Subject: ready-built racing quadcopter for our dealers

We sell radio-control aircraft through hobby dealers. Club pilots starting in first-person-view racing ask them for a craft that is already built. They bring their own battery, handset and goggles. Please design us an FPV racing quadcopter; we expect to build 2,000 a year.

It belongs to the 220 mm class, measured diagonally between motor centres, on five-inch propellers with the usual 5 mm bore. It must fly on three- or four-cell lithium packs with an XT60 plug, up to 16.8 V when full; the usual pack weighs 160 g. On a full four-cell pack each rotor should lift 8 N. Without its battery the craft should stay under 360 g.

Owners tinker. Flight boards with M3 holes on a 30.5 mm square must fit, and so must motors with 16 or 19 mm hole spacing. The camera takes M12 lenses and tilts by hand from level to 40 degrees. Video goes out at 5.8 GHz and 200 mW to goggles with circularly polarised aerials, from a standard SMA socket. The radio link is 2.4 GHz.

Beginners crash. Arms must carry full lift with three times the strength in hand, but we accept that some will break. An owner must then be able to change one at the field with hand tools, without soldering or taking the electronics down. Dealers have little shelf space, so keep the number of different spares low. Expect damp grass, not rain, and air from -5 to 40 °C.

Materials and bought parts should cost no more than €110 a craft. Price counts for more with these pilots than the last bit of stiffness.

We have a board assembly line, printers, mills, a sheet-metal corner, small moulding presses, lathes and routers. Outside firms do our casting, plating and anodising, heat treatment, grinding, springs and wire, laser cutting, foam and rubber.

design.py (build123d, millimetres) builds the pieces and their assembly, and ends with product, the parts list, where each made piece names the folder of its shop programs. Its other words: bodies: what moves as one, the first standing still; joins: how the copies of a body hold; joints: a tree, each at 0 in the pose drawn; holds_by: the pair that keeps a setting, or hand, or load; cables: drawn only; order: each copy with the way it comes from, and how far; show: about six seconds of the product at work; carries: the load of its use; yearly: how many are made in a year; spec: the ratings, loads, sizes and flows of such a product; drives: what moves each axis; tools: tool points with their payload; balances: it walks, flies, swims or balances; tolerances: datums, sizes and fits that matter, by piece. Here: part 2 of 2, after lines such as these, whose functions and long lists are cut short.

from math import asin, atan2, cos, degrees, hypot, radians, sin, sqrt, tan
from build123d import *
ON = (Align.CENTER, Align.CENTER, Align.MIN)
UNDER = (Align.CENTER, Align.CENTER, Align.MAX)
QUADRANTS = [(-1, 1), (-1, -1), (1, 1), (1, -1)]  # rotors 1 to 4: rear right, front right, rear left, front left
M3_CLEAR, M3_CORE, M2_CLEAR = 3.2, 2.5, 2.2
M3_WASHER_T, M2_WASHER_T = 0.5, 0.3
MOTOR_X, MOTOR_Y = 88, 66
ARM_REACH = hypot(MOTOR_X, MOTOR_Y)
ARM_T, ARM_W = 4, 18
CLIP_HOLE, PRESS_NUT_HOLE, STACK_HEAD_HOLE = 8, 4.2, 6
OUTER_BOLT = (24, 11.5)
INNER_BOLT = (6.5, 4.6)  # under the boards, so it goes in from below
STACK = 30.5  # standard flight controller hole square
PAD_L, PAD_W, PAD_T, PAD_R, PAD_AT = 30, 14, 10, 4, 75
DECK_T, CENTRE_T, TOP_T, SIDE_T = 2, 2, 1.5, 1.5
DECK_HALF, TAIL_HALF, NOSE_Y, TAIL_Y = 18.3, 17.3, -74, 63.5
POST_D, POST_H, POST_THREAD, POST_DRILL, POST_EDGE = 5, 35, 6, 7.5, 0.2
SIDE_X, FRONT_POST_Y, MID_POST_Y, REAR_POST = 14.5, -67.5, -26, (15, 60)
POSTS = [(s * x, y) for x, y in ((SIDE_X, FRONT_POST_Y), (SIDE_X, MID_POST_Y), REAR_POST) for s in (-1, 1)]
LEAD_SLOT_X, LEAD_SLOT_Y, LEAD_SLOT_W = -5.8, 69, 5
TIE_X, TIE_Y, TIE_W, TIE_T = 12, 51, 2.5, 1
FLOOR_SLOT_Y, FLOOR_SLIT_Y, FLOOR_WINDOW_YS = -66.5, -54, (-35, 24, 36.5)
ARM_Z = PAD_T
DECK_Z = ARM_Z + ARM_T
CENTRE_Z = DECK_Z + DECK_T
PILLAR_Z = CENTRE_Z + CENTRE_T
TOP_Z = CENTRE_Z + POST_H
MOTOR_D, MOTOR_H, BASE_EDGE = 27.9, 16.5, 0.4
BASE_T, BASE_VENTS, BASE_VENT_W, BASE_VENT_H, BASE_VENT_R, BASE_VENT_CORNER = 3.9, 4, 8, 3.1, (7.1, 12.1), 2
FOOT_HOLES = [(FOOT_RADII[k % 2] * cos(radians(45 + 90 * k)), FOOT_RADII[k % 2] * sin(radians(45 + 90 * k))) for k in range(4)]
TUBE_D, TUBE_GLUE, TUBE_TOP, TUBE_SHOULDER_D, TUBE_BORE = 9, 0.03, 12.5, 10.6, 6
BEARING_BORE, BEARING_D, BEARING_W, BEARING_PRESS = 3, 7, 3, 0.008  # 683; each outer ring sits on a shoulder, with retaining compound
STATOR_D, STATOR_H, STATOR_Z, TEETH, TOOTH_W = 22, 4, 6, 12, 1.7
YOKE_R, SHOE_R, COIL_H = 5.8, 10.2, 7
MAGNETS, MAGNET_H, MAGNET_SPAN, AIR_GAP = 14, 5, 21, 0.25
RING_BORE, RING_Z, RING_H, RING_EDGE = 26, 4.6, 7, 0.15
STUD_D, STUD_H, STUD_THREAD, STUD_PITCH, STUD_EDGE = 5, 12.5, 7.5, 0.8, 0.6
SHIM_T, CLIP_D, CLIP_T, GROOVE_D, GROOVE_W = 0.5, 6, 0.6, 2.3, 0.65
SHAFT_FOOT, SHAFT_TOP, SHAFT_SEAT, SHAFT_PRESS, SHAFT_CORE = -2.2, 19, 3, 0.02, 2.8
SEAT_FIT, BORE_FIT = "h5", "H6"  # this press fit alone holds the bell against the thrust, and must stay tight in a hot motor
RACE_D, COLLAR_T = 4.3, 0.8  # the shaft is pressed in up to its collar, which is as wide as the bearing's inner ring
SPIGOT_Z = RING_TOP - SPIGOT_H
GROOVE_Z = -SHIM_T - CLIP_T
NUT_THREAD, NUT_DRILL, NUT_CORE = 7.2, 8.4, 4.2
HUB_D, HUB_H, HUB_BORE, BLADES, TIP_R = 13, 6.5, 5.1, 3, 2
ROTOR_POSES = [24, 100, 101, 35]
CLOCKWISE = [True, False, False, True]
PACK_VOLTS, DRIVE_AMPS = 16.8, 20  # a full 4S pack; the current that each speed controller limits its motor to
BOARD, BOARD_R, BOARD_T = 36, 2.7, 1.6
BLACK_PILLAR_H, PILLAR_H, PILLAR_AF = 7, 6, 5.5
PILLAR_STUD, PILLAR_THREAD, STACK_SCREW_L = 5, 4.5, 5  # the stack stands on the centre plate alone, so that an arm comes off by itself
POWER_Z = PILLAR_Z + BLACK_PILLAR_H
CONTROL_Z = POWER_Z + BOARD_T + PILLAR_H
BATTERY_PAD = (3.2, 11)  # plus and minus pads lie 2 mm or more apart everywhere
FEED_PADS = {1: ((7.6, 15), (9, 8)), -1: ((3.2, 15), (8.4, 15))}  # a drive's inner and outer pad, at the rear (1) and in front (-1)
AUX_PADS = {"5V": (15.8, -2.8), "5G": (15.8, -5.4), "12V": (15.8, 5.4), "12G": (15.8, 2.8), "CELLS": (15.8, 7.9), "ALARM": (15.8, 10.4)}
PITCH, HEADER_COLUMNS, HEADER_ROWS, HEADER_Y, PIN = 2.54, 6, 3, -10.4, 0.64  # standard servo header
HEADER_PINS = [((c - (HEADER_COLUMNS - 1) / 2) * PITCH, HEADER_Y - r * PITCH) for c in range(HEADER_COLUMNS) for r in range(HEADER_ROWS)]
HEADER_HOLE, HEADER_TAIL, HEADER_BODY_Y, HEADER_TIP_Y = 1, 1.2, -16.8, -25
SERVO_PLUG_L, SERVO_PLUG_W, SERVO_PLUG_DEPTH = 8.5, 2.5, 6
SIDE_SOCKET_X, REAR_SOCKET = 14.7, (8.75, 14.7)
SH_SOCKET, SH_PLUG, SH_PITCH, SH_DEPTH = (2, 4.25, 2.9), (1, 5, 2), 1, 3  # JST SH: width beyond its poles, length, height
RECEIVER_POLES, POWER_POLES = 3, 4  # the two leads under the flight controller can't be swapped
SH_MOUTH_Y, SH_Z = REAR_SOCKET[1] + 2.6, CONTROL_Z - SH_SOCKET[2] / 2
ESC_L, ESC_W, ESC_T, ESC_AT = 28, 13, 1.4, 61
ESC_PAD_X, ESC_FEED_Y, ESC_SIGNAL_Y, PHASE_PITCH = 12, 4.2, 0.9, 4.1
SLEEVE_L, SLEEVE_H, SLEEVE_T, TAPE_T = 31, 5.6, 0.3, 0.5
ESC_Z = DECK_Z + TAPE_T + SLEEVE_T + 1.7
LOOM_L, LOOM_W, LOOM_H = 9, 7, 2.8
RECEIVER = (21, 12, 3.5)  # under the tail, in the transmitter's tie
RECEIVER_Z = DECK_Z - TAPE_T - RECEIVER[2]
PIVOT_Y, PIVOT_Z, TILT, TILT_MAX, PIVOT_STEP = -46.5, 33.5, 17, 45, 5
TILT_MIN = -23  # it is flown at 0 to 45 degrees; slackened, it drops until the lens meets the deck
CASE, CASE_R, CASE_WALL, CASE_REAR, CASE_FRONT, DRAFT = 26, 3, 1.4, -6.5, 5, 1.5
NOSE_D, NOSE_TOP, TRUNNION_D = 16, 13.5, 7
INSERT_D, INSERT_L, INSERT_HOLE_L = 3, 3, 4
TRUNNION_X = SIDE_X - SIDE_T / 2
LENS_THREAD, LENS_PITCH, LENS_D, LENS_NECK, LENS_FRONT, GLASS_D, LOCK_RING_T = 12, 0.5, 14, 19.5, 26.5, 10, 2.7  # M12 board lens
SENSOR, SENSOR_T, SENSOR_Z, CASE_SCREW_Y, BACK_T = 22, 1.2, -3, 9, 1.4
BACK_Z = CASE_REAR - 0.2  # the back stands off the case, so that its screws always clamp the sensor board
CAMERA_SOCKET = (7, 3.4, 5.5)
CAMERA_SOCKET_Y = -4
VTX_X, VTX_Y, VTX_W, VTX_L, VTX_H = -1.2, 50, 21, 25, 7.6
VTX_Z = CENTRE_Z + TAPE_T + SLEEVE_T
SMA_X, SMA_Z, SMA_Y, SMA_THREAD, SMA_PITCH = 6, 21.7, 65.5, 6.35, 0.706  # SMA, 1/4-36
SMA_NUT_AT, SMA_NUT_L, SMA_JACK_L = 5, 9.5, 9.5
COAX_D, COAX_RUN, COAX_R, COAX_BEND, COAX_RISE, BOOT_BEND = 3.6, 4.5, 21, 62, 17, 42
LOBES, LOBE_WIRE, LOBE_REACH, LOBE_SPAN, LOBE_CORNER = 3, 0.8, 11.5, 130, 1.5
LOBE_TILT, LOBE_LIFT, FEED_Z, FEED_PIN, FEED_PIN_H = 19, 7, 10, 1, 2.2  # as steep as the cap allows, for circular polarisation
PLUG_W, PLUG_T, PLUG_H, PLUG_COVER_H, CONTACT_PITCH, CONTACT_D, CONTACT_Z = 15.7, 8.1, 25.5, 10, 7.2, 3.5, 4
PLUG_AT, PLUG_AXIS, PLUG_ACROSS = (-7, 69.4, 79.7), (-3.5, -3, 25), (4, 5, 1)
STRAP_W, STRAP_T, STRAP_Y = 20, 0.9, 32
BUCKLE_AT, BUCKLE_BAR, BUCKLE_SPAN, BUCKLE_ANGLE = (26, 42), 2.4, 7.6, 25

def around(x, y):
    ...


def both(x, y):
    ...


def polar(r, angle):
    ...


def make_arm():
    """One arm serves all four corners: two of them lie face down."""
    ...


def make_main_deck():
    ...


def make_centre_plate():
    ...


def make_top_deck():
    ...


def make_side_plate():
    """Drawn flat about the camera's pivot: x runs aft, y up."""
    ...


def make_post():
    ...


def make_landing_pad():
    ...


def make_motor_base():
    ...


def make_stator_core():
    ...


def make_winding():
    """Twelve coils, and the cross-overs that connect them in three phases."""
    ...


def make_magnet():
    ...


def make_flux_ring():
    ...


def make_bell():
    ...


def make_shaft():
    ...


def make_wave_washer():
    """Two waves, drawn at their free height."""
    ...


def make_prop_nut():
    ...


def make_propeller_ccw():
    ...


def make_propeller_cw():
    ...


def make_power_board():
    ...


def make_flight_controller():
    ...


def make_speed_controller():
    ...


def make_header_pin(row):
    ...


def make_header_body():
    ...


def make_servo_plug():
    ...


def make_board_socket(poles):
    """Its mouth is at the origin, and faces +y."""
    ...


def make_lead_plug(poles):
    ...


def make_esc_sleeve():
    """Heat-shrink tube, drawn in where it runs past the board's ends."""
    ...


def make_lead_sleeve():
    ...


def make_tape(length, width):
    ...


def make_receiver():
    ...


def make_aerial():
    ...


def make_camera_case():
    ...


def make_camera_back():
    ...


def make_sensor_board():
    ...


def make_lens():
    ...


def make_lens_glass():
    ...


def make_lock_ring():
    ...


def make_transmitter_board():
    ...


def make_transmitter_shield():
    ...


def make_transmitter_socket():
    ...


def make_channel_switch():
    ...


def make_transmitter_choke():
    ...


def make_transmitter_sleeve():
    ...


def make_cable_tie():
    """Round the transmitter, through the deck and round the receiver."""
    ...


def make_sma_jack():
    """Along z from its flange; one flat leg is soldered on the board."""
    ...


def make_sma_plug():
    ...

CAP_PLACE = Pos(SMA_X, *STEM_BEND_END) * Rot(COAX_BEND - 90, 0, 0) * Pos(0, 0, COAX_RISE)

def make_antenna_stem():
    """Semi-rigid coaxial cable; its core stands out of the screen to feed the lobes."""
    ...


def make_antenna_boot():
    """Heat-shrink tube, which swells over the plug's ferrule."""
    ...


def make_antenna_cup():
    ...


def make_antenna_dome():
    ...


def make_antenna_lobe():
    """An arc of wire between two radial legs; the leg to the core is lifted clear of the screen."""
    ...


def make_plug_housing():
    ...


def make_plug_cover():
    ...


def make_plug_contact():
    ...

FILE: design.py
def webbing(corners):
    """Tape that runs through corners (x, z, radius of its middle line)."""
    points = [Vector(x, 0, z) for x, z, r in corners]
    with BuildPart() as tape:
        with BuildLine() as path:
            here = points[0]
            for before, corner, after, (x, z, r) in zip(points, points[1:], points[2:], corners[1:]):
                way_in, way_out = (corner - before).normalized(), (after - corner).normalized()
                back = r * tan(radians(way_in.get_angle(way_out) / 2))
                if (corner - way_in * back - here).length > 0.001:
                    Line(here, corner - way_in * back)
                here = TangentArc(corner - way_in * back, corner + way_out * back, tangent=way_in) @ 1
            Line(here, points[-1])
        with BuildSketch(Plane(points[0], x_dir=(0, 1, 0), z_dir=points[1] - points[0])):
            Rectangle(STRAP_W, STRAP_T)
        sweep(path=path.wire())
    return tape.part


BUCKLE_PLACE = Pos(BUCKLE_AT[0], 0, BUCKLE_AT[1]) * Rot(0, -BUCKLE_ANGLE, 0)
STRAP_EDGE = -DECK_HALF - STRAP_T / 2  # slack, it hangs on the top deck's two edges and arches between them
STRAP_CROWN, STRAP_SEAM = (-8, 56.2), (4.5, 56.2)


def by_buckle(along, across):
    p = (BUCKLE_PLACE * Pos(along, 0, across)).position
    return p.X, p.Z


def make_strap():
    """Sewn round one bar of the buckle, round the top deck, through the buckle and back over itself."""
    wrap, bar = (BUCKLE_BAR + STRAP_T) / 2 + 0.02, BUCKLE_SPAN / 2
    with BuildPart() as strap:
        add(webbing([(*by_buckle(-bar - 6, wrap), 0), (*by_buckle(-bar + wrap, wrap), wrap), (*by_buckle(-bar + wrap, -wrap), wrap),
                     (*by_buckle(-16, -wrap), 20), (STRAP_EDGE, 40.5, 10), (STRAP_EDGE, 53.6, 2.6), (*STRAP_CROWN, 20), (19, 53.2, 12),
                     (*by_buckle(bar - wrap, 5), 5), (*by_buckle(bar - wrap, -wrap), wrap), (*by_buckle(bar + wrap, -wrap), wrap),
                     (*by_buckle(bar + wrap, 7), 9), (20.3, 54.7, 13), (*STRAP_SEAM, 0)]))
    return strap.part


def make_strap_tab():
    """The hook tape that is sewn to the strap's free end."""
    return webbing([(*STRAP_SEAM, 0), (STRAP_CROWN[0], 57.4, 21), (STRAP_EDGE - STRAP_T - 1, 54.3, 5), (STRAP_EDGE - STRAP_T, 39.5, 11), (-9, 37.4, 0)])


def make_buckle():
    with BuildPart() as buckle:
        with BuildSketch():
            RectangleRounded(BUCKLE_SPAN + BUCKLE_BAR, STRAP_W + 7, 3)
            RectangleRounded(BUCKLE_SPAN - BUCKLE_BAR, STRAP_W + 1.6, 0.7, mode=Mode.SUBTRACT)
        extrude(amount=BUCKLE_BAR / 2, both=True)
        fillet(buckle.edges().filter_by(Axis.Z, reverse=True), BUCKLE_BAR / 2 - 0.05)
    return buckle.part


# ---------------------------------------------------------------- standard parts

def domed_head(d, h, top, rim):
    with BuildPart() as head:
        with BuildSketch(Plane.XZ):
            with BuildLine():
                Polyline((top / 2, h), (0, h), (0, 0), (d / 2, 0), (d / 2, rim))
                RadiusArc((top / 2, h), (d / 2, rim), 0.5 * d)
            make_face()
        revolve(axis=Axis.Z)
    return head.part


def make_button_screw(length):
    with BuildPart() as screw:
        add(domed_head(5.7, 1.65, 2.6, 0.3))
        Cylinder(1.5, length, align=UNDER)
        with BuildSketch(Plane.XY.offset(1.65)):
            RegularPolygon(1, 6, major_radius=False)
        extrude(amount=-1.1, mode=Mode.SUBTRACT)
    return screw.part


def make_cap_screw(length):
    with BuildPart() as screw:
        Cylinder(2.75, 3, align=ON)
        chamfer(screw.edges().group_by(Axis.Z)[-1], 0.3)
        Cylinder(1.5, length, align=UNDER)
        with BuildSketch(Plane.XY.offset(3)):
            RegularPolygon(1.25, 6, major_radius=False)
        extrude(amount=-1.6, mode=Mode.SUBTRACT)
    return screw.part


def make_pan_screw(d, length, head_d, head_h):
    with BuildPart() as screw:
        add(domed_head(head_d, head_h, 0.6 * head_d, 0.45 * head_h))
        Cylinder(d / 2, length, align=UNDER)
        with Locations((0, 0, head_h)), PolarLocations(0, 2, angular_range=180):
            Box(0.5 * head_d, 0.12 * head_d, 0.6 * head_h, align=UNDER, mode=Mode.SUBTRACT)
    return screw.part


def make_press_nut():
    """Broaching nut KF2-M3. Its knurl, 4.7 across, cuts its own splines in the laminate; they are drawn 0.04 deep"""
    with BuildPart() as nut:
        Cylinder(2.8, 1.5, align=ON)
        with BuildSketch():
            Circle(PRESS_NUT_HOLE / 2 + 0.04)
            with PolarLocations(PRESS_NUT_HOLE / 2 + 0.1, 18):
                Circle(0.2, mode=Mode.SUBTRACT)
        extrude(amount=-1.5)
        Cylinder(1.5, 4, mode=Mode.SUBTRACT)
    return nut.part


def make_thin_nut():
    with BuildPart() as nut:
        with BuildSketch():
            RegularPolygon(2.75, 6, major_radius=False)
            Circle(1.5, mode=Mode.SUBTRACT)
        extrude(amount=1.5)
    return nut.part


def make_pillar(height, thread, stud=0):
    """Tapped from the top; a stud, if it has one, stands out below."""
    with BuildPart() as pillar:
        with BuildSketch():
            RegularPolygon(PILLAR_AF / 2, 6, major_radius=False)
        extrude(amount=height)
        with Locations((0, 0, height)):
            Cylinder(1.5, thread, align=UNDER, mode=Mode.SUBTRACT)
        if stud:
            Cylinder(1.5, stud, align=UNDER)
    return pillar.part


def make_ring(bore, outside, width):
    with BuildPart() as ring:
        Cylinder(outside / 2, width, align=ON)
        Cylinder(bore / 2, width, align=ON, mode=Mode.SUBTRACT)
    return ring.part


def make_bearing_outer():
    with BuildPart() as ring:
        add(make_ring(RACE_D + 0.1, BEARING_D, BEARING_W))
        with Locations((0, 0, 0), (0, 0, BEARING_W)):
            Cylinder(2.85, 0.6, mode=Mode.SUBTRACT)  # shields
    return ring.part


def make_insert():
    with BuildPart() as insert:
        Cylinder(INSERT_D / 2, INSERT_L, align=UNDER)
        Cylinder(1, INSERT_L, align=UNDER, mode=Mode.SUBTRACT)
    return insert.part


def make_e_clip():
    with BuildPart() as clip:
        with BuildSketch():
            Circle(CLIP_D / 2)
            Circle(GROOVE_D / 2, mode=Mode.SUBTRACT)
            Polygon((0, -0.95), (1, -0.95), (3, -1.7), (3, 1.7), (1, 0.95), (0, 0.95), align=None, mode=Mode.SUBTRACT)
        extrude(amount=CLIP_T)
    return clip.part


# ---------------------------------------------------------------- places

ARM_TURNS = [degrees(atan2(sy * MOTOR_Y, sx * MOTOR_X)) for sx, sy in QUADRANTS]
ARMS = [Rot(0, 0, turn) for turn in ARM_TURNS]
MOTORS = [arm * Pos(ARM_REACH, 0, DECK_Z) for arm in ARMS]
ROTORS = [Pos(x, y, DECK_Z) * Rot(0, 0, pose) for (x, y), pose in zip(around(MOTOR_X, MOTOR_Y), ROTOR_POSES)]
CW, CCW = ([rotor for rotor, cw in zip(ROTORS, CLOCKWISE) if cw == hand] for hand in (True, False))
FLIP = Rot(180, 0, 0)
CORNERS = around(STACK / 2, STACK / 2)
BEARING_ZS = (0, TUBE_TOP - BEARING_W)
CAMERA = Pos(0, PIVOT_Y, PIVOT_Z) * Rot(90 - TILT, 0, 0)
VTX = Pos(VTX_X, VTX_Y, VTX_Z)
RADIO = Pos(VTX_X, TIE_Y, RECEIVER_Z)
RECEIVER_SOCKET, POWER_SOCKET = (Pos(x, SH_MOUTH_Y, SH_Z) for x, y in both(*REAR_SOCKET))  # under the flight controller
SMA = Pos(SMA_X, SMA_Y, SMA_Z) * Rot(-90, 0, 0)
PLUG = Location(Plane(PLUG_AT, x_dir=PLUG_ACROSS, z_dir=PLUG_AXIS))
STRAP = Pos(0, STRAP_Y, 0)
HEADER = Pos(0, 0, CONTROL_Z + BOARD_T)
HEADER_XS = sorted({x for x, y in HEADER_PINS})

if __name__ == "__main__":
    arm, post, pad, side_plate = make_arm(), make_post(), make_landing_pad(), make_side_plate()
    base, core, winding, magnet, flux_ring = make_motor_base(), make_stator_core(), make_winding(), make_magnet(), make_flux_ring()
    bell, shaft, nut, clip, shim = make_bell(), make_shaft(), make_prop_nut(), make_e_clip(), make_ring(BEARING_BORE + 0.05, RACE_D, SHIM_T)
    outer_ring, inner_ring, wave_washer = make_bearing_outer(), make_ring(BEARING_BORE, RACE_D, BEARING_W), make_wave_washer()
    propeller_cw, propeller_ccw = make_propeller_cw(), make_propeller_ccw()
    post_screw, motor_screw, root_screw, arm_screw = make_button_screw(6), make_button_screw(8), make_button_screw(10), make_cap_screw(10)
    press_nut, arm_nut, motor_washer = make_press_nut(), make_thin_nut(), make_ring(M3_CLEAR, 7, M3_WASHER_T)
    black_pillar, white_pillar = make_pillar(BLACK_PILLAR_H, BLACK_PILLAR_H), make_pillar(PILLAR_H, PILLAR_THREAD, PILLAR_STUD)
    stack_screw, nylon_screw = make_button_screw(STACK_SCREW_L), make_pan_screw(3, STACK_SCREW_L, 5.6, 2.4)
    servo_plug = make_servo_plug()
    esc, esc_sleeve, esc_tape, lead_sleeve = make_speed_controller(), make_esc_sleeve(), make_tape(22, 10), make_lead_sleeve()
    pins = [make_header_pin(row) for row in range(HEADER_ROWS)]
    insert, pivot_washer, pivot_screw, case_screw = make_insert(), make_ring(M2_CLEAR, 5, M2_WASHER_T), make_pan_screw(2, 5, 4, 1.6), make_pan_screw(1.7, 10, 3.2, 1.4)
    lobe, contact = make_antenna_lobe(), make_plug_contact()

    assembly = Compound(children=[
        Pos(0, 0, DECK_Z) * make_main_deck(),  # Main deck-1
        Pos(0, 0, CENTRE_Z) * make_centre_plate(),  # Centre plate-1
        Pos(0, 0, TOP_Z) * make_top_deck(),  # Top deck-1
        *[place * (Pos(0, 0, ARM_Z) if sx == sy else Pos(0, 0, DECK_Z) * FLIP) * arm for place, (sx, sy) in zip(ARMS, QUADRANTS)],  # Arm
        *[place * Pos(PAD_AT, 0, 0) * pad for place in ARMS],  # Landing pad
        *[Pos(x, y, PILLAR_Z) * arm_screw for x, y in around(*OUTER_BOLT)],  # Arm screw
        *[Pos(x, y, ARM_Z) * FLIP * arm_nut for x, y in around(*OUTER_BOLT)],  # Arm nut
        *[Pos(x, y, ARM_Z) * FLIP * root_screw for x, y in around(*INNER_BOLT)],  # Root screw
        *[Pos(x, y, PILLAR_Z) * press_nut for x, y in around(*INNER_BOLT)],  # Press nut
        *[Pos(x, y, CENTRE_Z) * post for x, y in POSTS],  # Post
        *[Pos(x, y, DECK_Z) * FLIP * post_screw for x, y in POSTS],  # Post screw
        *[Pos(x, y, TOP_Z + TOP_T) * post_screw for x, y in POSTS],  # Post screw
        *[Location(Plane.YZ) * Pos(PIVOT_Y, PIVOT_Z, x - SIDE_T / 2) * side_plate for x in (-SIDE_X, SIDE_X)],  # Side plate
        *[motor * base for motor in MOTORS],  # Motor base
        *[motor * core for motor in MOTORS],  # Stator core
        *[motor * winding for motor in MOTORS],  # Winding
        *[motor * Pos(0, 0, z) * outer_ring for motor in MOTORS for z in BEARING_ZS],  # Bearing outer ring
        *[motor * Pos(0, 0, z) * inner_ring for motor in MOTORS for z in BEARING_ZS],  # Bearing inner ring
        *[motor * Pos(x, y, -ARM_T) * FLIP * motor_washer for motor in MOTORS for x, y in FOOT_HOLES],  # Motor washer
        *[motor * Pos(x, y, -ARM_T - M3_WASHER_T) * FLIP * motor_screw for motor in MOTORS for x, y in FOOT_HOLES],  # Motor screw
        *[rotor * bell for rotor in CW],  # Bell CW
        *[rotor * bell for rotor in CCW],  # Bell CCW
        *[rotor * shaft for rotor in ROTORS],  # Shaft
        *[rotor * Pos(0, 0, RING_Z) * flux_ring for rotor in ROTORS],  # Flux ring
        *[rotor * Rot(0, 0, 360 * k / MAGNETS) * Pos(0, 0, SPIGOT_Z - MAGNET_H) * magnet for rotor in ROTORS for k in range(MAGNETS)],  # Magnet
        *[rotor * Pos(0, 0, TUBE_TOP) * wave_washer for rotor in ROTORS],  # Wave washer
        *[rotor * Pos(0, 0, -SHIM_T) * shim for rotor in ROTORS],  # Shim
        *[motor * Pos(0, 0, GROOVE_Z) * clip for motor in MOTORS],  # Shaft clip
        *[rotor * Pos(0, 0, MOTOR_H) * propeller_cw for rotor in CW],  # Propeller CW
        *[rotor * Pos(0, 0, MOTOR_H) * propeller_ccw for rotor in CCW],  # Propeller CCW
        *[rotor * Pos(0, 0, MOTOR_H + HUB_H) * Rot(0, 0, 30) * nut for rotor in CW],  # Black nut
        *[rotor * Pos(0, 0, MOTOR_H + HUB_H) * Rot(0, 0, 125) * nut for rotor in CCW],  # Silver nut
        *[place * Pos(ESC_AT, 0, ESC_Z) * esc for place in ARMS],  # Speed controller
        *[place * Pos(ESC_AT, 0, DECK_Z + TAPE_T) * esc_sleeve for place in ARMS],  # Controller sleeve
        *[place * Pos(ESC_AT, 0, DECK_Z) * esc_tape for place in ARMS],  # Controller tape
        *[motor * Pos(-MOTOR_D / 2, 0, 0) * lead_sleeve for motor in MOTORS],  # Lead sleeve
        *[Pos(x, y, CENTRE_Z) * FLIP * stack_screw for x, y in CORNERS],  # Stack screw
        *[Pos(x, y, PILLAR_Z) * black_pillar for x, y in CORNERS],  # Black pillar
        Pos(0, 0, POWER_Z) * make_power_board(),  # Power board-1
        *[Pos(x, y, POWER_Z + BOARD_T) * white_pillar for x, y in CORNERS],  # White pillar
        Pos(0, 0, CONTROL_Z) * make_flight_controller(),  # Flight controller-1
        *[Pos(x, y, CONTROL_Z + BOARD_T) * nylon_screw for x, y in CORNERS],  # Nylon screw
        HEADER * make_header_body(),  # Header body-1
        *[HEADER * Pos(x, 0, 0) * pins[0] for x in HEADER_XS],  # Signal pin
        *[HEADER * Pos(x, 0, 0) * pins[1] for x in HEADER_XS],  # Supply pin
        *[HEADER * Pos(x, 0, 0) * pins[2] for x in HEADER_XS],  # Ground pin
        *[HEADER * Pos(x, 0, 0) * servo_plug for x in HEADER_XS[:4]],  # Servo plug
        POWER_SOCKET * make_board_socket(POWER_POLES),  # Board socket-1
        POWER_SOCKET * make_lead_plug(POWER_POLES),  # Lead plug-1
        RECEIVER_SOCKET * make_board_socket(RECEIVER_POLES),  # Receiver socket-1
        RECEIVER_SOCKET * make_lead_plug(RECEIVER_POLES),  # Receiver plug-1
        RADIO * Pos(0, 0, RECEIVER[2]) * make_tape(16, 10),  # Receiver tape-1
        RADIO * make_receiver(),  # Receiver-1
        RADIO * make_aerial(),  # Receiver aerial-1
        CAMERA * make_camera_case(),  # Camera case-1
        CAMERA * make_camera_back(),  # Camera back-1
        CAMERA * make_sensor_board(),  # Sensor board-1
        CAMERA * make_lens(),  # Lens barrel-1
        CAMERA * make_lens_glass(),  # Lens glass-1
        CAMERA * make_lock_ring(),  # Lens lock ring-1
        *[CAMERA * Pos(0, s * CASE_SCREW_Y, BACK_Z - BACK_T) * FLIP * case_screw for s in (-1, 1)],  # Case screw
        *[CAMERA * Rot(0, s * 90, 0) * Pos(0, 0, TRUNNION_X) * insert for s in (-1, 1)],  # Pivot insert
        *[CAMERA * Rot(0, s * 90, 0) * Pos(0, 0, TRUNNION_X + SIDE_T) * pivot_washer for s in (-1, 1)],  # Pivot washer
        *[CAMERA * Rot(0, s * 90, 0) * Pos(0, 0, TRUNNION_X + SIDE_T + M2_WASHER_T) * pivot_screw for s in (-1, 1)],  # Pivot screw
        Pos(VTX_X, VTX_Y + 1, CENTRE_Z) * make_tape(16, 20),  # Transmitter tape-1
        VTX * make_transmitter_board(),  # Transmitter board-1
        VTX * make_transmitter_shield(),  # Transmitter shield-1
        VTX * make_transmitter_socket(),  # Transmitter socket-1
        VTX * make_channel_switch(),  # Transmitter channel block-1
        VTX * make_transmitter_choke(),  # Transmitter choke-1
        VTX * make_transmitter_sleeve(),  # Transmitter sleeve-1
        SMA * make_sma_jack(),  # Transmitter jack-1
        Pos(VTX_X, TIE_Y, VTX_Z) * make_cable_tie(),  # Cable tie-1
        SMA * make_sma_plug(),  # Antenna nut-1
        make_antenna_stem(),  # Antenna stem-1
        make_antenna_boot(),  # Antenna boot-1
        CAP_PLACE * make_antenna_cup(),  # Antenna cup-1
        CAP_PLACE * make_antenna_dome(),  # Antenna dome-1
        *[CAP_PLACE * Rot(0, 0, 360 * k / LOBES) * Pos(0, 0, FEED_Z) * Rot(LOBE_TILT, 0, 0) * lobe for k in range(LOBES)],  # Antenna lobe
        PLUG * make_plug_housing(),  # Battery plug-1
        PLUG * make_plug_cover(),  # Battery plug cover-1
        *[PLUG * Pos(s * CONTACT_PITCH / 2, 0, 0) * contact for s in (-1, 1)],  # Battery plug contact
        STRAP * make_strap(),  # Strap-1
        STRAP * make_strap_tab(),  # Strap hook tape-1
        STRAP * BUCKLE_PLACE * make_buckle(),  # Strap buckle-1
    ])


# ---------------------------------------------------------------- wiring

WIRE_COLOURS = {"red": "#ea4a42 plastic", "black": "black rubber", "white": "white plastic", "yellow": "#e0b020 plastic"}


def lead(d, finish, points, along=None, bodies=None):
    """A wire that runs smoothly through points; along gives its direction at some of them, by their number."""
    points = [Vector(p) for p in points]
    runs = [(b - a).normalized() for a, b in zip(points, points[1:])]
    ways = [runs[0], *[a + b for a, b in zip(runs, runs[1:])], runs[-1]]
    for number, way in (along or {}).items():
        ways[number] = Vector(way)
    return {"d": d, "finish": WIRE_COLOURS[finish],
            "through": [[body, list(p), list(w.normalized())] for body, p, w in zip(bodies or ["frame"] * len(points), points, ways)]}


def at(place, *point):
    return (place * Pos(*point)).position


POWER_TOP, ESC_TOP = POWER_Z + BOARD_T, ESC_Z + ESC_T
BATTERY_WIRE, FEED_WIRE, PHASE_WIRE, SIGNAL_WIRE, THIN_WIRE = 3.5, 1.9, 1.5, 1, 0.8  # 14, 20, 22, 26 and 28 AWG silicone


def battery_leads():
    on_pad = POWER_TOP + BATTERY_WIRE / 2
    red, black = [[at(PLUG, s * CONTACT_PITCH / 2, 0, z) for z in (CONTACT_Z, -2)] for s in (1, -1)]
    x, y = BATTERY_PAD
    return [lead(BATTERY_WIRE, "red", red + [(LEAD_SLOT_X, 72.7, 58), (LEAD_SLOT_X, 72.7, 49), (-6.5, 66, 36), (-6.5, 52, 30.5), (-4, 32, 29), (-x, 20, on_pad), (-x, y, on_pad)]),
            lead(BATTERY_WIRE, "black", black + [(LEAD_SLOT_X, 69, 57), (LEAD_SLOT_X, 68.9, 50), (-4, 64, 38.5), (-1, 51, 32), (2, 32, 29), (x, 20, on_pad), (x, y, on_pad)])]

def drive_leads(number):
    """Supply pair, signal pair and three phases of one speed controller."""
    arm, (sx, sy) = ARMS[number], QUADRANTS[number]
    corner = lambda x, y, z: (sx * x, sy * y, z)
    from_board = lambda y, d: [at(arm, x, y, ESC_TOP + d / 2) for x in (ESC_AT - ESC_PAD_X, ESC_AT - SLEEVE_L / 2 - 1)]
    wires, outward = [], at(arm, 1, 0, 0)
    (inner_pad, outer_pad), top = FEED_PADS[sy], POWER_TOP + FEED_WIRE / 2
    for side, finish in ((-1, "red"), (1, "black")):
        outer = side * sx * sy < 0  # the lead nearer to the stack takes the outer pad
        way = [(24, 19.8, 21), (15, 20.2, 26.6), (10.6, 16.8, top + 0.2), (*outer_pad, top)] if outer and sy > 0 else \
              [(24, 19.8, 21), (14, 20.2, 27), (*outer_pad, top)] if outer else [(24, 22.6, 20.5), (13, 22.2, 25.5), (inner_pad[0] + 1.2, 18.8, top), (*inner_pad, top)]
        wires.append(lead(FEED_WIRE, finish, from_board(side * ESC_FEED_Y, FEED_WIRE) + [corner(*p) for p in way], {1: -outward, -1: corner(-0.3 * outer, -1, 0)}))
    mouth, bend = HEADER_BODY_Y - PITCH - SERVO_PLUG_L, 3 * SIGNAL_WIRE
    for side, finish, row in ((-1, "white", 0), (1, "black", 2)):
        lane, x, z = 0.55 * side * sx * sy, HEADER_XS[number], CONTROL_Z + BOARD_T + (HEADER_ROWS - row - 0.5) * PITCH
        down = x - sx * sy * lane  # from its plug each wire turns down behind the camera, and then aft
        if sy > 0:  # between the boards, over the battery lead
            way = [corner(25, 22 + lane, 23.5), corner(15, 23 + lane, 28.3), corner(7.2, 23 + lane, 29.6), corner(3 - lane, 18, 30.85), corner(3 - lane, 9, 30.7),
                   corner(3 - lane, 3, 30.1), (down, -17, 30.1), (down, mouth, 29.8)]
        else:
            way = [corner(25, 22 + lane, 23.5), corner(16, 22.2 + lane, 28.3), (down + sx * 2.5, -23.5 - lane, 28.2), (down, mouth, 28.6)]
        wires.append(lead(SIGNAL_WIRE, finish, from_board(side * ESC_SIGNAL_Y, SIGNAL_WIRE) + way + [(down, mouth - bend, 32.4), (x, mouth, z)],
                          {1: -outward, -3: (0, -1, 0), -2: (0, 0, 1), -1: (0, 1, 0)}))
    motor = MOTORS[number]
    for k in (-1, 0, 1):
        z = ESC_TOP + PHASE_WIRE / 2
        wires.append(lead(PHASE_WIRE, "black", [at(arm, ESC_AT + ESC_PAD_X, k * PHASE_PITCH, z), at(arm, ESC_AT + SLEEVE_L / 2, k * PHASE_PITCH, z),
                                                at(motor, -MOTOR_D / 2 - LOOM_L, k * 1.7, LOOM_H / 2), at(motor, -13.5, k * 1.7, LOOM_H / 2),
                                                at(motor, -9, k * 2.6, STATOR_Z + (STATOR_H - COIL_H) / 2 - 0.3)],
                          {1: outward, 2: outward, 3: outward, 4: at(arm, 1, 0.4 * k, 2)}))
    return wires


def small_leads():
    wires, pole = [], lambda socket, poles, k: at(socket, (k - (poles - 1) / 2) * SH_PITCH, SH_PLUG[1] - SH_DEPTH, 0)
    for k, (name, finish) in enumerate((("5G", "black"), ("5V", "red"), ("CELLS", "yellow"), ("ALARM", "white"))):  # from under the power board, in a slack loop to the flight controller
        (x, y), end = AUX_PADS[name], pole(POWER_SOCKET, POWER_POLES, k)
        wires.append(lead(THIN_WIRE, finish, [(x, y, POWER_Z), (x - 2.5, y, 22), (end.X, y + 4, 22), (end.X, 22, 22), (end.X, 27.5, 27), end],
                          {0: (0, 0, -1), 2: (0, 1, 0), 3: (0, 1, 0), -1: (0, -1, 0)}))
    socket_y, socket_z = VTX_Y - VTX_L / 2, VTX_Z + VTX_H - 1.5
    for k, (name, finish) in enumerate((("12V", "red"), ("12G", "black"))):  # power board to transmitter
        x, y = AUX_PADS[name]
        wires.append(lead(THIN_WIRE, finish, [(x, y, POWER_Z), (x - 1.5, y, 21), (10.8 - k, y + 5, 20.5), (10 - k, 20, 20.5), (1 - k, socket_y, socket_z)],
                          {0: (0, 0, -1), 2: (0, 1, 0), -1: (0, 1, 0)}))
    socket = SENSOR_Z - SENSOR_T - CAMERA_SOCKET[2]
    for k, finish in enumerate(("yellow", "black", "red")):  # transmitter to camera, under the power board, with a bow of slack for the tilt
        x = -6.8 + 1.1 * k
        bow = [(x + 4.5, -19, 21.6 + 0.8 * k), (x + 14, -24.5, 20.4 + 1.1 * k), (x + 12.8, -30.5, 21 + 1.1 * k)]
        wires.append(lead(SIGNAL_WIRE, finish, [(x, socket_y, socket_z), (x, 33, socket_z), (x, 20, 22.8), (x, -11, 22.8), *bow,
                                                at(CAMERA, 1.25 * (k - 1), CAMERA_SOCKET_Y, socket)], {3: (0, -1, 0), -1: at(Rot(90 - TILT, 0, 0), 0, 0, 1)}, ["frame"] * 7 + ["camera"]))
    for k, finish in enumerate(("black", "red", "white")):  # receiver, up through the deck's window, to the flight controller
        end, z = pole(RECEIVER_SOCKET, RECEIVER_POLES, k), RECEIVER_Z + RECEIVER[2] / 2
        x = end.X + 1.3
        wires.append(lead(THIN_WIRE, finish, [(x, TIE_Y - RECEIVER[1] / 2, z), (x, 40, z), (x, FLOOR_WINDOW_YS[-1] - 1, CENTRE_Z - 1), (end.X, 28.5, 26), (end.X, 24.5, SH_Z + 0.2), end],
                          {1: (0, -1, 0), -1: (0, -1, 0)}))
    return wires


# ---------------------------------------------------------------- product

def copies(name, numbers):
    return [f"{name}-{n}" for n in numbers]


def group_of(name, number, each):
    return copies(name, range(number * each + 1, (number + 1) * each + 1))


def handed(number):
    """Bell, propeller and nut of a rotor."""
    hand, colour, n = ("CW", "Black", 1 + number // 2) if CLOCKWISE[number] else ("CCW", "Silver", 1 + number // 2)
    return f"Bell {hand}-{n}", f"Propeller {hand}-{n}", f"{colour} nut-{n}"


def thread(male, d, pitch, z0, z1, x=0, y=0):
    return {"male": male, "d": d, "pitch": pitch, "from": [x, y, z0], "to": [x, y, z1]}


def made(folder, material, finish, **more):
    return {"folder": folder, "material": material, "finish": finish, **more}


def bought(name, material, finish, grams, **more):
    return {"bought": name, "material": material, "finish": finish, "grams": grams, **more}


def put(names, way=None, travel=30, **more):
    return {"put": [names] if isinstance(names, str) else names, **({"from": list(way), "travel": travel} if way else {}), **more}


def drive_steps(number):
    """Motor and speed controller are built and joined on the bench, and go onto the arm together."""
    n, (bell, propeller, nut) = number + 1, handed(number)
    outward = at(ARMS[number], -1, 0, 0)
    return [{"group": f"motor {n}", "steps": [
        put(f"Motor base-{n}"),
        put([f"Bearing outer ring-{2 * n - 1}", f"Bearing inner ring-{2 * n - 1}"], DOWN, 10),
        put([f"Bearing outer ring-{2 * n}", f"Bearing inner ring-{2 * n}"], UP, 10),
        put([f"Stator core-{n}", f"Winding-{n}"], UP, 15),
        put(f"Wave washer-{n}", UP, 5),
        # The glued rotor is balanced to G6.3, with a dab of epoxy putty under the bell's roof
        {"group": f"rotor {n}", "steps": [put(bell), put(f"Shaft-{n}", DOWN, 15), put(f"Flux ring-{n}", DOWN, 20), put(group_of("Magnet", number, MAGNETS), DOWN, 20)]},
        put(f"@rotor {n}", UP, 25),
        put(f"Shim-{n}", DOWN, 5),
        put(f"Shaft clip-{n}", outward, 10),
        put(f"Lead sleeve-{n}", in_place="threaded")]},
        # The bare board is programmed, and the motor's leads, the supply pair and the signal pair are soldered to it and the joints lacquered; only then is its sleeve shrunk on, with its sign on top
        {"group": f"controller {n}", "steps": [put(f"Speed controller-{n}"), put(f"Controller sleeve-{n}", in_place="threaded")]},
        put(f"Controller tape-{n}", UP, 5), put(f"@controller {n}", UP, 10), put(f"@motor {n}", UP, 20),
        put(group_of("Motor washer", number, 4), DOWN, 5), put(group_of("Motor screw", number, 4), DOWN, 15)]


UP, DOWN, FOUR = (0, 0, 1), (0, 0, -1), range(1, 5)
LOOK = at(Rot(90 - TILT, 0, 0), 0, 0, 1)
CAP_AXIS = at(Rot(COAX_BEND - 90, 0, 0), 0, 0, 1)
LOBE_WAYS = [at(Rot(COAX_BEND - 90, 0, 0), *polar(1, 360 * k / LOBES + 20), 0.6) for k in range(LOBES)]  # each slips in aslant, under its neighbour's lifted leg
CARBON, ALLOY, HARD_ALLOY = "phenolic laminate", "aluminium 6061-T6", "aluminium 7075-T6"
STATOR = "wound stator 2204, 12 teeth, for a 2300 KV brushless outrunner motor, 16.8 V 20 A"
TRANSMITTER = "video transmitter 5.8 GHz, 32 channels, 200 mW, 12 V 2.4 W, with a 5 V camera outlet"
RADIO_NAME = "sleeved micro radio receiver 2.4 GHz with whip aerial, serial output, 5 V 0.15 W"
HEADER_NAME = "right-angle pin header 3 x 6, pitch 2.54"
LENS = "board lens M12 x 0.5, 2.8 mm"
PIGTAIL = "semi-rigid coaxial cable RG402 with SMA plug"
XT60 = "battery plug XT60H-M, 60 A"
STRAP_NAME = "hook-and-loop battery strap 20 x 200"
STUD = thread(True, STUD_D, STUD_PITCH, MOTOR_H + STUD_H - STUD_THREAD, MOTOR_H + STUD_H)  # left-hand on clockwise rotors, so that drag tightens the nut
NUT_BORE = thread(False, STUD_D, STUD_PITCH, 0, NUT_THREAD)
CAMERA_COPIES = ["Camera case-1", "Camera back-1", "Sensor board-1", "Lens barrel-1", "Lens glass-1", "Lens lock ring-1",
                 *copies("Case screw", (1, 2)), *copies("Pivot insert", (1, 2)), *copies("Pivot washer", (1, 2)), *copies("Pivot screw", (1, 2))]
TRANSMITTER_COPIES = [f"Transmitter {part}-1" for part in ("board", "shield", "socket", "channel block", "choke", "sleeve", "jack")]
HEADER_COPIES = ["Header body-1", *[c for row in ("Signal", "Supply", "Ground") for c in copies(f"{row} pin", range(1, HEADER_COLUMNS + 1))]]
SOCKET_COPIES, PLUG_COPIES = ["Board socket-1", "Receiver socket-1"], ["Lead plug-1", "Receiver plug-1"]
ROTOR_NAMES = [f"rotor {n}" for n in FOUR]
TORQUE_PER_AMP = 9.55 / 2300

product = {
    "name": "FPV racing quadcopter 220",
    "yearly": 2000,
    "pieces": {
        "Arm": made("arm", CARBON, "#26272a plastic"),
        "Main deck": made("main_deck", CARBON, "#26272a plastic"),
        "Centre plate": made("centre_plate", CARBON, "#26272a plastic"),
        "Top deck": made("top_deck", CARBON, "#35373b plastic"),
        "Side plate": made("side_plate", CARBON, "#2c2d31 plastic"),
        "Post": made("post", ALLOY, "black anodised", threads=[thread(False, 3, 0.5, 0, POST_THREAD), thread(False, 3, 0.5, POST_H, POST_H - POST_THREAD)]),
        "Landing pad": made("landing_pad", "foam", "black foam"),
        "Motor base": made("motor_base", ALLOY, "black anodised", threads=[thread(False, 3, 0.5, 0, BASE_T, x, y) for x, y in FOOT_HOLES]),
        "Bell CW": made("bell_cw", HARD_ALLOY, "black anodised", threads=[{**STUD, "left": True}]),
        "Bell CCW": made("bell_ccw", HARD_ALLOY, "black anodised", threads=[STUD]),
        "Flux ring": made("flux_ring", "mild steel S235", "blackened steel"),
        "Shaft": made("shaft", "stainless steel 420", "stainless steel"),
        "Propeller CW": made("propeller_cw", "PA6-GF30", "#f2545b plastic"),
        "Propeller CCW": made("propeller_ccw", "PA6-GF30", "#f2545b plastic"),
        "Black nut": made("nut_cw", ALLOY, "black anodised", threads=[{**NUT_BORE, "left": True}]),
        "Silver nut": made("nut_ccw", ALLOY, "aluminium", threads=[NUT_BORE]),
        "Speed controller": made("speed_controller", "FR4", "black plastic"),
        "Power board": made("power_board", "FR4", "black plastic"),
        "Flight controller": made("flight_controller", "FR4", "black plastic"),
        "Camera case": made("camera_case", "ABS", "black plastic", threads=[thread(False, LENS_THREAD, LENS_PITCH, NOSE_TOP, CASE_FRONT - CASE_WALL)]),
        "Camera back": made("camera_back", "ABS", "black plastic"),
        "Antenna cup": made("antenna_cup", "ABS", "#66707e plastic"),
        "Antenna dome": made("antenna_dome", "ABS", "#66707e plastic"),
        "Antenna lobe": made("antenna_lobe", "copper", "copper"),
        "Stator core": bought(STATOR, "silicon steel", "steel", 4.8),
        "Winding": bought(STATOR, "copper", "copper", 3.6),
        "Magnet": bought("arc magnet NdFeB 38SH, 4.7 x 5 x 1.7", "neodymium", "nickel", 0.28),
        "Bearing outer ring": {"bought": "BEARING 683"},
        "Bearing inner ring": {"bought": "BEARING 683"},
        "Shim": bought("shim ring 3 x 4.3 x 0.5", "brass", "brass", 0.03),
        "Wave washer": bought("wave washer 3.1 x 4.3 x 0.08, free height 0.35", "spring steel", "steel", 0.005, flexible=True),
        "Shaft clip": {"bought": "DIN6799 2.3"},
        # The steel screws of frame and motors go in with medium thread-locker.
        "Arm screw": {"bought": "ISO4762 M3x10", "finish": "blackened steel"},
        "Root screw": {"bought": "ISO7380 M3x10", "finish": "blackened steel"},
        "Arm nut": {"bought": "ISO4035 M3", "finish": "blackened steel"},
        "Press nut": bought("broaching nut M3 for laminate, KF2-M3", "steel", "zinc steel", 0.3, threads=[thread(False, 3, 0.5, -1.5, 1.5)]),
        "Stack screw": {"bought": "ISO7380 M3x5", "finish": "blackened steel"},
        "Post screw": {"bought": "ISO7380 M3x6", "finish": "blackened steel"},
        "Motor screw": {"bought": "ISO7380 M3x8", "finish": "blackened steel"},
        "Motor washer": {"bought": "ISO7089 M3", "finish": "blackened steel"},  # bridges the slot, and keeps the screw's tip 1 mm from the winding
        "Pivot screw": {"bought": "ISO7045 M2x5", "finish": "blackened steel"},
        "Pivot washer": {"bought": "ISO7089 M2", "finish": "blackened steel"},
        "Case screw": {"bought": "TAPPING 1.7x10", "finish": "blackened steel"},
        "Pivot insert": {"bought": "INSERT M2x3"},
        "Black pillar": bought("nylon hexagon standoff M3 x 7, tapped through", "PA6", "black plastic", 0.15, threads=[thread(False, 3, 0.5, 0, BLACK_PILLAR_H)]),
        "White pillar": bought("nylon hexagon standoff M3 x 6, with a stud of 5", "PA6", "white plastic", 0.18,
                               threads=[thread(False, 3, 0.5, PILLAR_H, PILLAR_H - PILLAR_THREAD), thread(True, 3, 0.5, 0, -PILLAR_STUD)]),
        "Nylon screw": bought("nylon pan head screw M3 x 5", "PA6", "white plastic", 0.09, threads=[thread(True, 3, 0.5, 0, -STACK_SCREW_L)]),
        "Controller sleeve": bought("heat-shrink tube 16 x 31, printed with a hot-surface sign", "polyolefin", "#2b2c30 plastic", 0.4, flexible=True),
        "Lead sleeve": bought("heat-shrink tube 5 x 9", "polyolefin", "#2b2c30 plastic", 0.1, flexible=True),
        "Controller tape": bought("double-sided foam tape 22 x 10", "foam", "black foam", 0.05),
        "Receiver tape": bought("double-sided foam tape 16 x 10", "foam", "black foam", 0.04),
        "Transmitter tape": bought("double-sided foam tape 20 x 16", "foam", "black foam", 0.07),
        "Header body": bought(HEADER_NAME, "PBT", "black plastic", 0.4),
        "Signal pin": bought(HEADER_NAME, "brass", "gold", 0.08),
        "Supply pin": bought(HEADER_NAME, "brass", "gold", 0.06),
        "Ground pin": bought(HEADER_NAME, "brass", "gold", 0.04),
        "Servo plug": bought("socket strip 1 x 3, pitch 2.54, 8.5 long", "PBT", "black plastic", 0.25),
        "Board socket": bought("socket JST SM04B-SRSS, four poles", "PA6", "#e8e2d2 plastic", 0.08),
        "Lead plug": bought("keyed plug JST SHR-04V, four poles", "PBT", "white plastic", 0.05),
        "Receiver socket": bought("socket JST SM03B-SRSS, three poles", "PA6", "#e8e2d2 plastic", 0.07),
        "Receiver plug": bought("keyed plug JST SHR-03V, three poles", "PBT", "white plastic", 0.04),
        "Receiver": bought(RADIO_NAME, "FR4", "black plastic", 1.4),
        "Receiver aerial": bought(RADIO_NAME, "PTFE", "clear", 0.15),
        "Sensor board": bought("CCD camera board 700 TVL, 22 x 22, 5 V 0.5 W", "FR4", "green plastic", 3),
        "Lens barrel": bought(LENS, "aluminium", "black anodised", 3, threads=[thread(True, LENS_THREAD, LENS_PITCH, CASE_FRONT, LENS_NECK)]),
        "Lens glass": bought(LENS, "glass", "#3d5257 plastic", 1.6),
        "Lens lock ring": bought("lens lock ring M12 x 0.5", "ABS", "black plastic", 0.25, threads=[thread(False, LENS_THREAD, LENS_PITCH, NOSE_TOP, NOSE_TOP + LOCK_RING_T)]),
        "Transmitter board": bought(TRANSMITTER, "FR4", "#2f7d4f plastic", 2),
        "Transmitter shield": bought(TRANSMITTER, "tinplate", "steel", 2.2),
        "Transmitter socket": bought(TRANSMITTER, "PA6", "#e8e2d2 plastic", 0.2),
        "Transmitter channel block": bought(TRANSMITTER, "PBT", "#a8442f plastic", 0.4),
        "Transmitter choke": bought(TRANSMITTER, "ferrite", "grey plastic", 0.5),
        "Transmitter sleeve": bought(TRANSMITTER, "PVC", "clear", 0.4),
        "Transmitter jack": bought(TRANSMITTER, "brass", "gold", 2, threads=[thread(True, SMA_THREAD, SMA_PITCH, 3, SMA_JACK_L)]),
        "Cable tie": bought("cable tie 2.5 x 100, nylon, 80 N", "PA6", "black plastic", 0.25, flexible=True),
        "Antenna nut": bought(PIGTAIL, "brass", "gold", 2.6, threads=[thread(False, SMA_THREAD, SMA_PITCH, SMA_NUT_AT, SMA_JACK_L)]),
        "Antenna stem": bought(PIGTAIL, "copper", "#e2454b plastic", 2.4),
        "Antenna boot": bought(PIGTAIL, "polyolefin", "#33353a plastic", 0.2),
        "Battery plug": bought(XT60, "PA6", "#f7b532 plastic", 1.3),
        "Battery plug cover": bought(XT60, "PA6", "#6f7482 plastic", 0.7),
        "Battery plug contact": bought(XT60, "brass", "gold", 1.1),
        "Strap": bought(STRAP_NAME, "fabric", "#f4585f fabric", 2.2),
        "Strap hook tape": bought(STRAP_NAME, "fabric", "#34373d fabric", 0.6),
        "Strap buckle": bought("strap loop 20 mm", "acetal (POM)", "black plastic", 0.4),  # it comes sewn into the strap
    },
    "bodies": {
        "frame": ["Main deck-1"],
        **{name: [*handed(k), f"Shaft-{k + 1}", f"Flux ring-{k + 1}", f"Shaft clip-{k + 1}", f"Shim-{k + 1}", f"Wave washer-{k + 1}",
                  *group_of("Bearing inner ring", k, 2), *group_of("Magnet", k, MAGNETS)] for k, name in enumerate(ROTOR_NAMES)},
        "camera": CAMERA_COPIES,
    },
    "joins": [
        *[join for k, n in enumerate(FOUR) for join in (
            [f"Landing pad-{n}", f"Arm-{n}", "glue"],
            [f"Press nut-{n}", "Centre plate-1", "press"], [f"Press nut-{n}", "Centre plate-1", "glue"],  # broached in, with epoxy under its flange
            [f"Arm nut-{n}", f"Arm screw-{n}", "glue"],  # thread-locker
            *[[f"Servo plug-{n}", f"{row} pin-{n}", "press"] for row in ("Signal", "Supply", "Ground")],
            [f"Stator core-{n}", f"Motor base-{n}", "glue"],
            [f"Shaft-{n}", handed(k)[0], "press"],
            [f"Flux ring-{n}", handed(k)[0], "glue"],
            [f"Shaft clip-{n}", f"Shaft-{n}", "snap"],
            [f"Controller tape-{n}", f"Arm-{n}", "glue"],
            [f"Controller sleeve-{n}", f"Controller tape-{n}", "glue"],
            [f"Speed controller-{n}", f"Controller sleeve-{n}", "crimp"],  # the tube is shrunk on with hot air
            *[[ring, f"Motor base-{n}", "press"] for ring in group_of("Bearing outer ring", k, 2)],
            *[[ring, f"Shaft-{n}", "press"] for ring in group_of("Bearing inner ring", k, 2)],  # a close sliding fit; the balls hold the ring
            *[[magnet, f"Flux ring-{n}", "glue"] for magnet in group_of("Magnet", k, MAGNETS)])],
        *[[pin, "Flight controller-1", "solder"] for pin in HEADER_COPIES[1:]],
        *[[pin, "Header body-1", "press"] for pin in HEADER_COPIES[1:]],
        *[join for socket, plug in zip(SOCKET_COPIES, PLUG_COPIES) for join in ([socket, "Flight controller-1", "solder"], [plug, socket, "press"])],
        ["Receiver tape-1", "Main deck-1", "glue"], ["Receiver-1", "Receiver tape-1", "glue"],
        ["Transmitter tape-1", "Main deck-1", "glue"], ["Transmitter sleeve-1", "Transmitter tape-1", "glue"],
        ["Cable tie-1", "Transmitter sleeve-1", "tie"], ["Cable tie-1", "Main deck-1", "tie"],
        *[[insert, "Camera case-1", "press"] for insert in copies("Pivot insert", (1, 2))],  # knurled and melted in
        *[[f"Pivot screw-{n}", f"Pivot insert-{n}", "glue"] for n in (1, 2)],  # thread-locker, so that tilting by hand doesn't slacken them
        ["Antenna cup-1", "Antenna stem-1", "glue"], ["Antenna dome-1", "Antenna cup-1", "glue"],
        *[[lobe, "Antenna stem-1", "solder"] for lobe in copies("Antenna lobe", range(1, LOBES + 1))],
        ["Strap-1", "Strap buckle-1", "sew"],
        ["Strap-1", "Top deck-1", "tie"],  # looped round the deck and closed by its hook tape
    ],
    "joints": [
        *[{"name": name, "type": "hinge", "on": "frame", "moves": name, "at": [x, y, DECK_Z + STATOR_Z], "axis": [0, 0, 1]}
          for name, (x, y) in zip(ROTOR_NAMES, around(MOTOR_X, MOTOR_Y))],
        {"name": "camera tilt", "type": "hinge", "on": "frame", "moves": "camera", "at": [0, PIVOT_Y, PIVOT_Z], "axis": [-1, 0, 0],
         "range": [TILT_MIN - TILT, TILT_MAX - TILT], "holds_by": ["Pivot insert-1", "Side plate-1"]},
    ],
    # The motors take 16 A rated. Their controllers hold them to 20 A, at which a propeller turns at 23,000 rpm and lifts 8 N, on 12.5 V of the pack's 16.8
    "drives": [{"joint": name, "by": [f"Stator core-{n}", f"Flux ring-{n}"], "rated": round(16 * TORQUE_PER_AMP, 3), "peak": round(DRIVE_AMPS * TORQUE_PER_AMP, 3),
                "speed": 23000 * 6, "brake": False} for n, name in zip(FOUR, ROTOR_NAMES)],
    "tools": [{"on": "Top deck-1", "at": [0, 0, TOP_Z + TOP_T], "payload_kg": 0.16}],  # a 4S 1,300 mAh pack
    "balances": True,
    # Battery rail: 3S or 4S pack, 11.1 to 16.8 V, 8 A in a hover; at full throttle 60 A from a full 4S pack and 68 A from a tired one, for seconds.
    #   XT60 plug, two 14 AWG leads, power board. Each speed controller takes a 20 AWG pair from it and drives its motor by three phase leads;
    #   it finds the rotor from the idle phase and brakes electrically. Signal pairs plug controllers 1 to 4 on outputs 1 to 4 of the header.
    # 9 V rail, 20 mA: regulator on each speed controller, for its gate driver and, through a second one of 3.3 V, its processor and current amplifier.
    # 5 V rail, 1 A: step-down converter on the power board; a four-pole lead to the flight controller, which feeds the receiver by a three-pole one.
    #   On the bench USB feeds both through a diode, with the drives dead; a TVS array guards its lines.
    # 3.3 V rail, 0.15 A: regulator on the flight controller, for its processor, inertial sensor and flash memory.
    # 12 V rail, 0.5 A: second converter, which passes a lower pack voltage through; a pair to the transmitter,
    #   which feeds the camera 5 V and takes its video by three wires.
    # Protection: each speed controller limits its current by a shunt and its amplifier, eases that limit from 20 A at 100 degrees C to 10 A at 120, and cuts out when it stalls; 270 uF and a clamp diode damp the battery rail.
    #   The converters limit their current, and one wire takes the divided pack voltage to the flight controller,
    #   which sounds the power board's buzzer by another when the cells run low. The battery rail has no fuse, as is usual on racing craft.
    # Stop: the radio disarms the drives, and so does loss of signal; pulling the plug cuts all rails.
    "cables": [*battery_leads(), *[wire for k in range(4) for wire in drive_leads(k)], *small_leads()],
    "order": [
        put("Main deck-1"),
        {"group": "centre", "steps": [put("Centre plate-1"), put(copies("Press nut", FOUR), UP, 10),
                                      put(copies("Black pillar", FOUR), UP, 10), put(copies("Stack screw", FOUR), DOWN, 10)]},
        put("@centre", UP, 10),
        *[step for n in FOUR for step in (put(f"Arm-{n}", DOWN, 10), put(f"Root screw-{n}", DOWN, 20), put(f"Arm screw-{n}", UP, 20), put(f"Arm nut-{n}", DOWN, 10))],
        *[step for k in range(4) for step in drive_steps(k)],
        put("Transmitter tape-1", UP, 10), put(TRANSMITTER_COPIES, UP, 20),
        put("Receiver tape-1", DOWN, 5), put(["Receiver-1", "Receiver aerial-1"], DOWN, 10), put("Cable tie-1", in_place="tied"),
        put(copies("Post", range(1, 7)), UP, 40), put(copies("Post screw", range(1, 7)), DOWN, 15),
        # The power board comes with its thin leads on. It lies open while the drives' pairs and the battery plug's leads are soldered to it from above and the joints lacquered
        put("Power board-1", UP, 15), put(copies("White pillar", FOUR), UP, 15),
        put(["Battery plug-1", "Battery plug cover-1", *copies("Battery plug contact", (1, 2))], UP, 10),
        # Nothing is soldered to the flight controller in place: all its leads are plugged
        {"group": "controller", "steps": [put("Flight controller-1"), put(SOCKET_COPIES, DOWN, 5), put(HEADER_COPIES, UP, 10)]},
        put("@controller", UP, 15), put(copies("Nylon screw", FOUR), UP, 10),
        put(PLUG_COPIES, (0, 1, 0), 6), *[put(plug, (0, -1, 0), 10) for plug in copies("Servo plug", FOUR)],
        {"group": "camera", "steps": [
            put("Camera case-1"), put("Pivot insert-1", (-1, 0, 0), 10), put("Pivot insert-2", (1, 0, 0), 10),
            put("Sensor board-1", -LOOK, 15), put("Camera back-1", -LOOK, 15), put(copies("Case screw", (1, 2)), -LOOK, 15),
            {"group": "lens", "steps": [put(["Lens barrel-1", "Lens glass-1"]), put("Lens lock ring-1", -LOOK, 15)]}, put("@lens", LOOK, 15),
            *[put(f"{name}-{n}", (way, 0, 0), 10) for n, way in ((1, -1), (2, 1)) for name in ("Side plate", "Pivot washer", "Pivot screw")]]},
        put("@camera", UP, 45),
        {"group": "antenna", "steps": [put(["Antenna stem-1", "Antenna nut-1", "Antenna boot-1"]), put("Antenna cup-1", CAP_AXIS, 20),
                                       *[put(f"Antenna lobe-{k + 1}", way, 25) for k, way in enumerate(LOBE_WAYS)], put("Antenna dome-1", CAP_AXIS, 10)]},
        put("@antenna", (0, 1, 0), 15),
        put("Top deck-1", UP, 10), put(copies("Post screw", range(7, 13)), UP, 15),
        put("Strap buckle-1", UP, 20), put(["Strap-1", "Strap hook tape-1"], in_place="wound"),
        put(copies("Landing pad", FOUR), DOWN, 10),
        put([handed(k)[1] for k in range(4)], UP, 20), put([handed(k)[2] for k in range(4)], UP, 15),
    ],
    "show": [
        {"move": {"camera tilt": -TILT}, "seconds": 0.7},
        {"move": {"camera tilt": TILT_MAX - TILT}, "seconds": 1},
        {"move": {name: -360 if cw else 360 for name, cw in zip(ROTOR_NAMES, CLOCKWISE)}, "seconds": 1.3},
        {"move": {name: -2520 if cw else 2520 for name, cw in zip(ROTOR_NAMES, CLOCKWISE)}, "seconds": 3, "steady": True},
    ],
    "tolerances": {"Shaft": {"features": [{"at": [(SHAFT_SEAT + SHAFT_PRESS) / 2, 0, MOTOR_H], "size": SEAT_FIT}]},
                   **{bell: {"features": [{"at": [SHAFT_SEAT / 2, 0, MOTOR_H], "size": BORE_FIT}]} for bell in ("Bell CW", "Bell CCW")}},
    "carries": [{"on": ["Top deck-1"], "newtons": 12}],  # the pack at full thrust, seven times its weight
    "spec": {"grams": 320, "volts": PACK_VOLTS, "loads": [{"on": handed(k)[0], "newtons": 8, "way": [0, 0, 1]} for k in range(4)]},
}
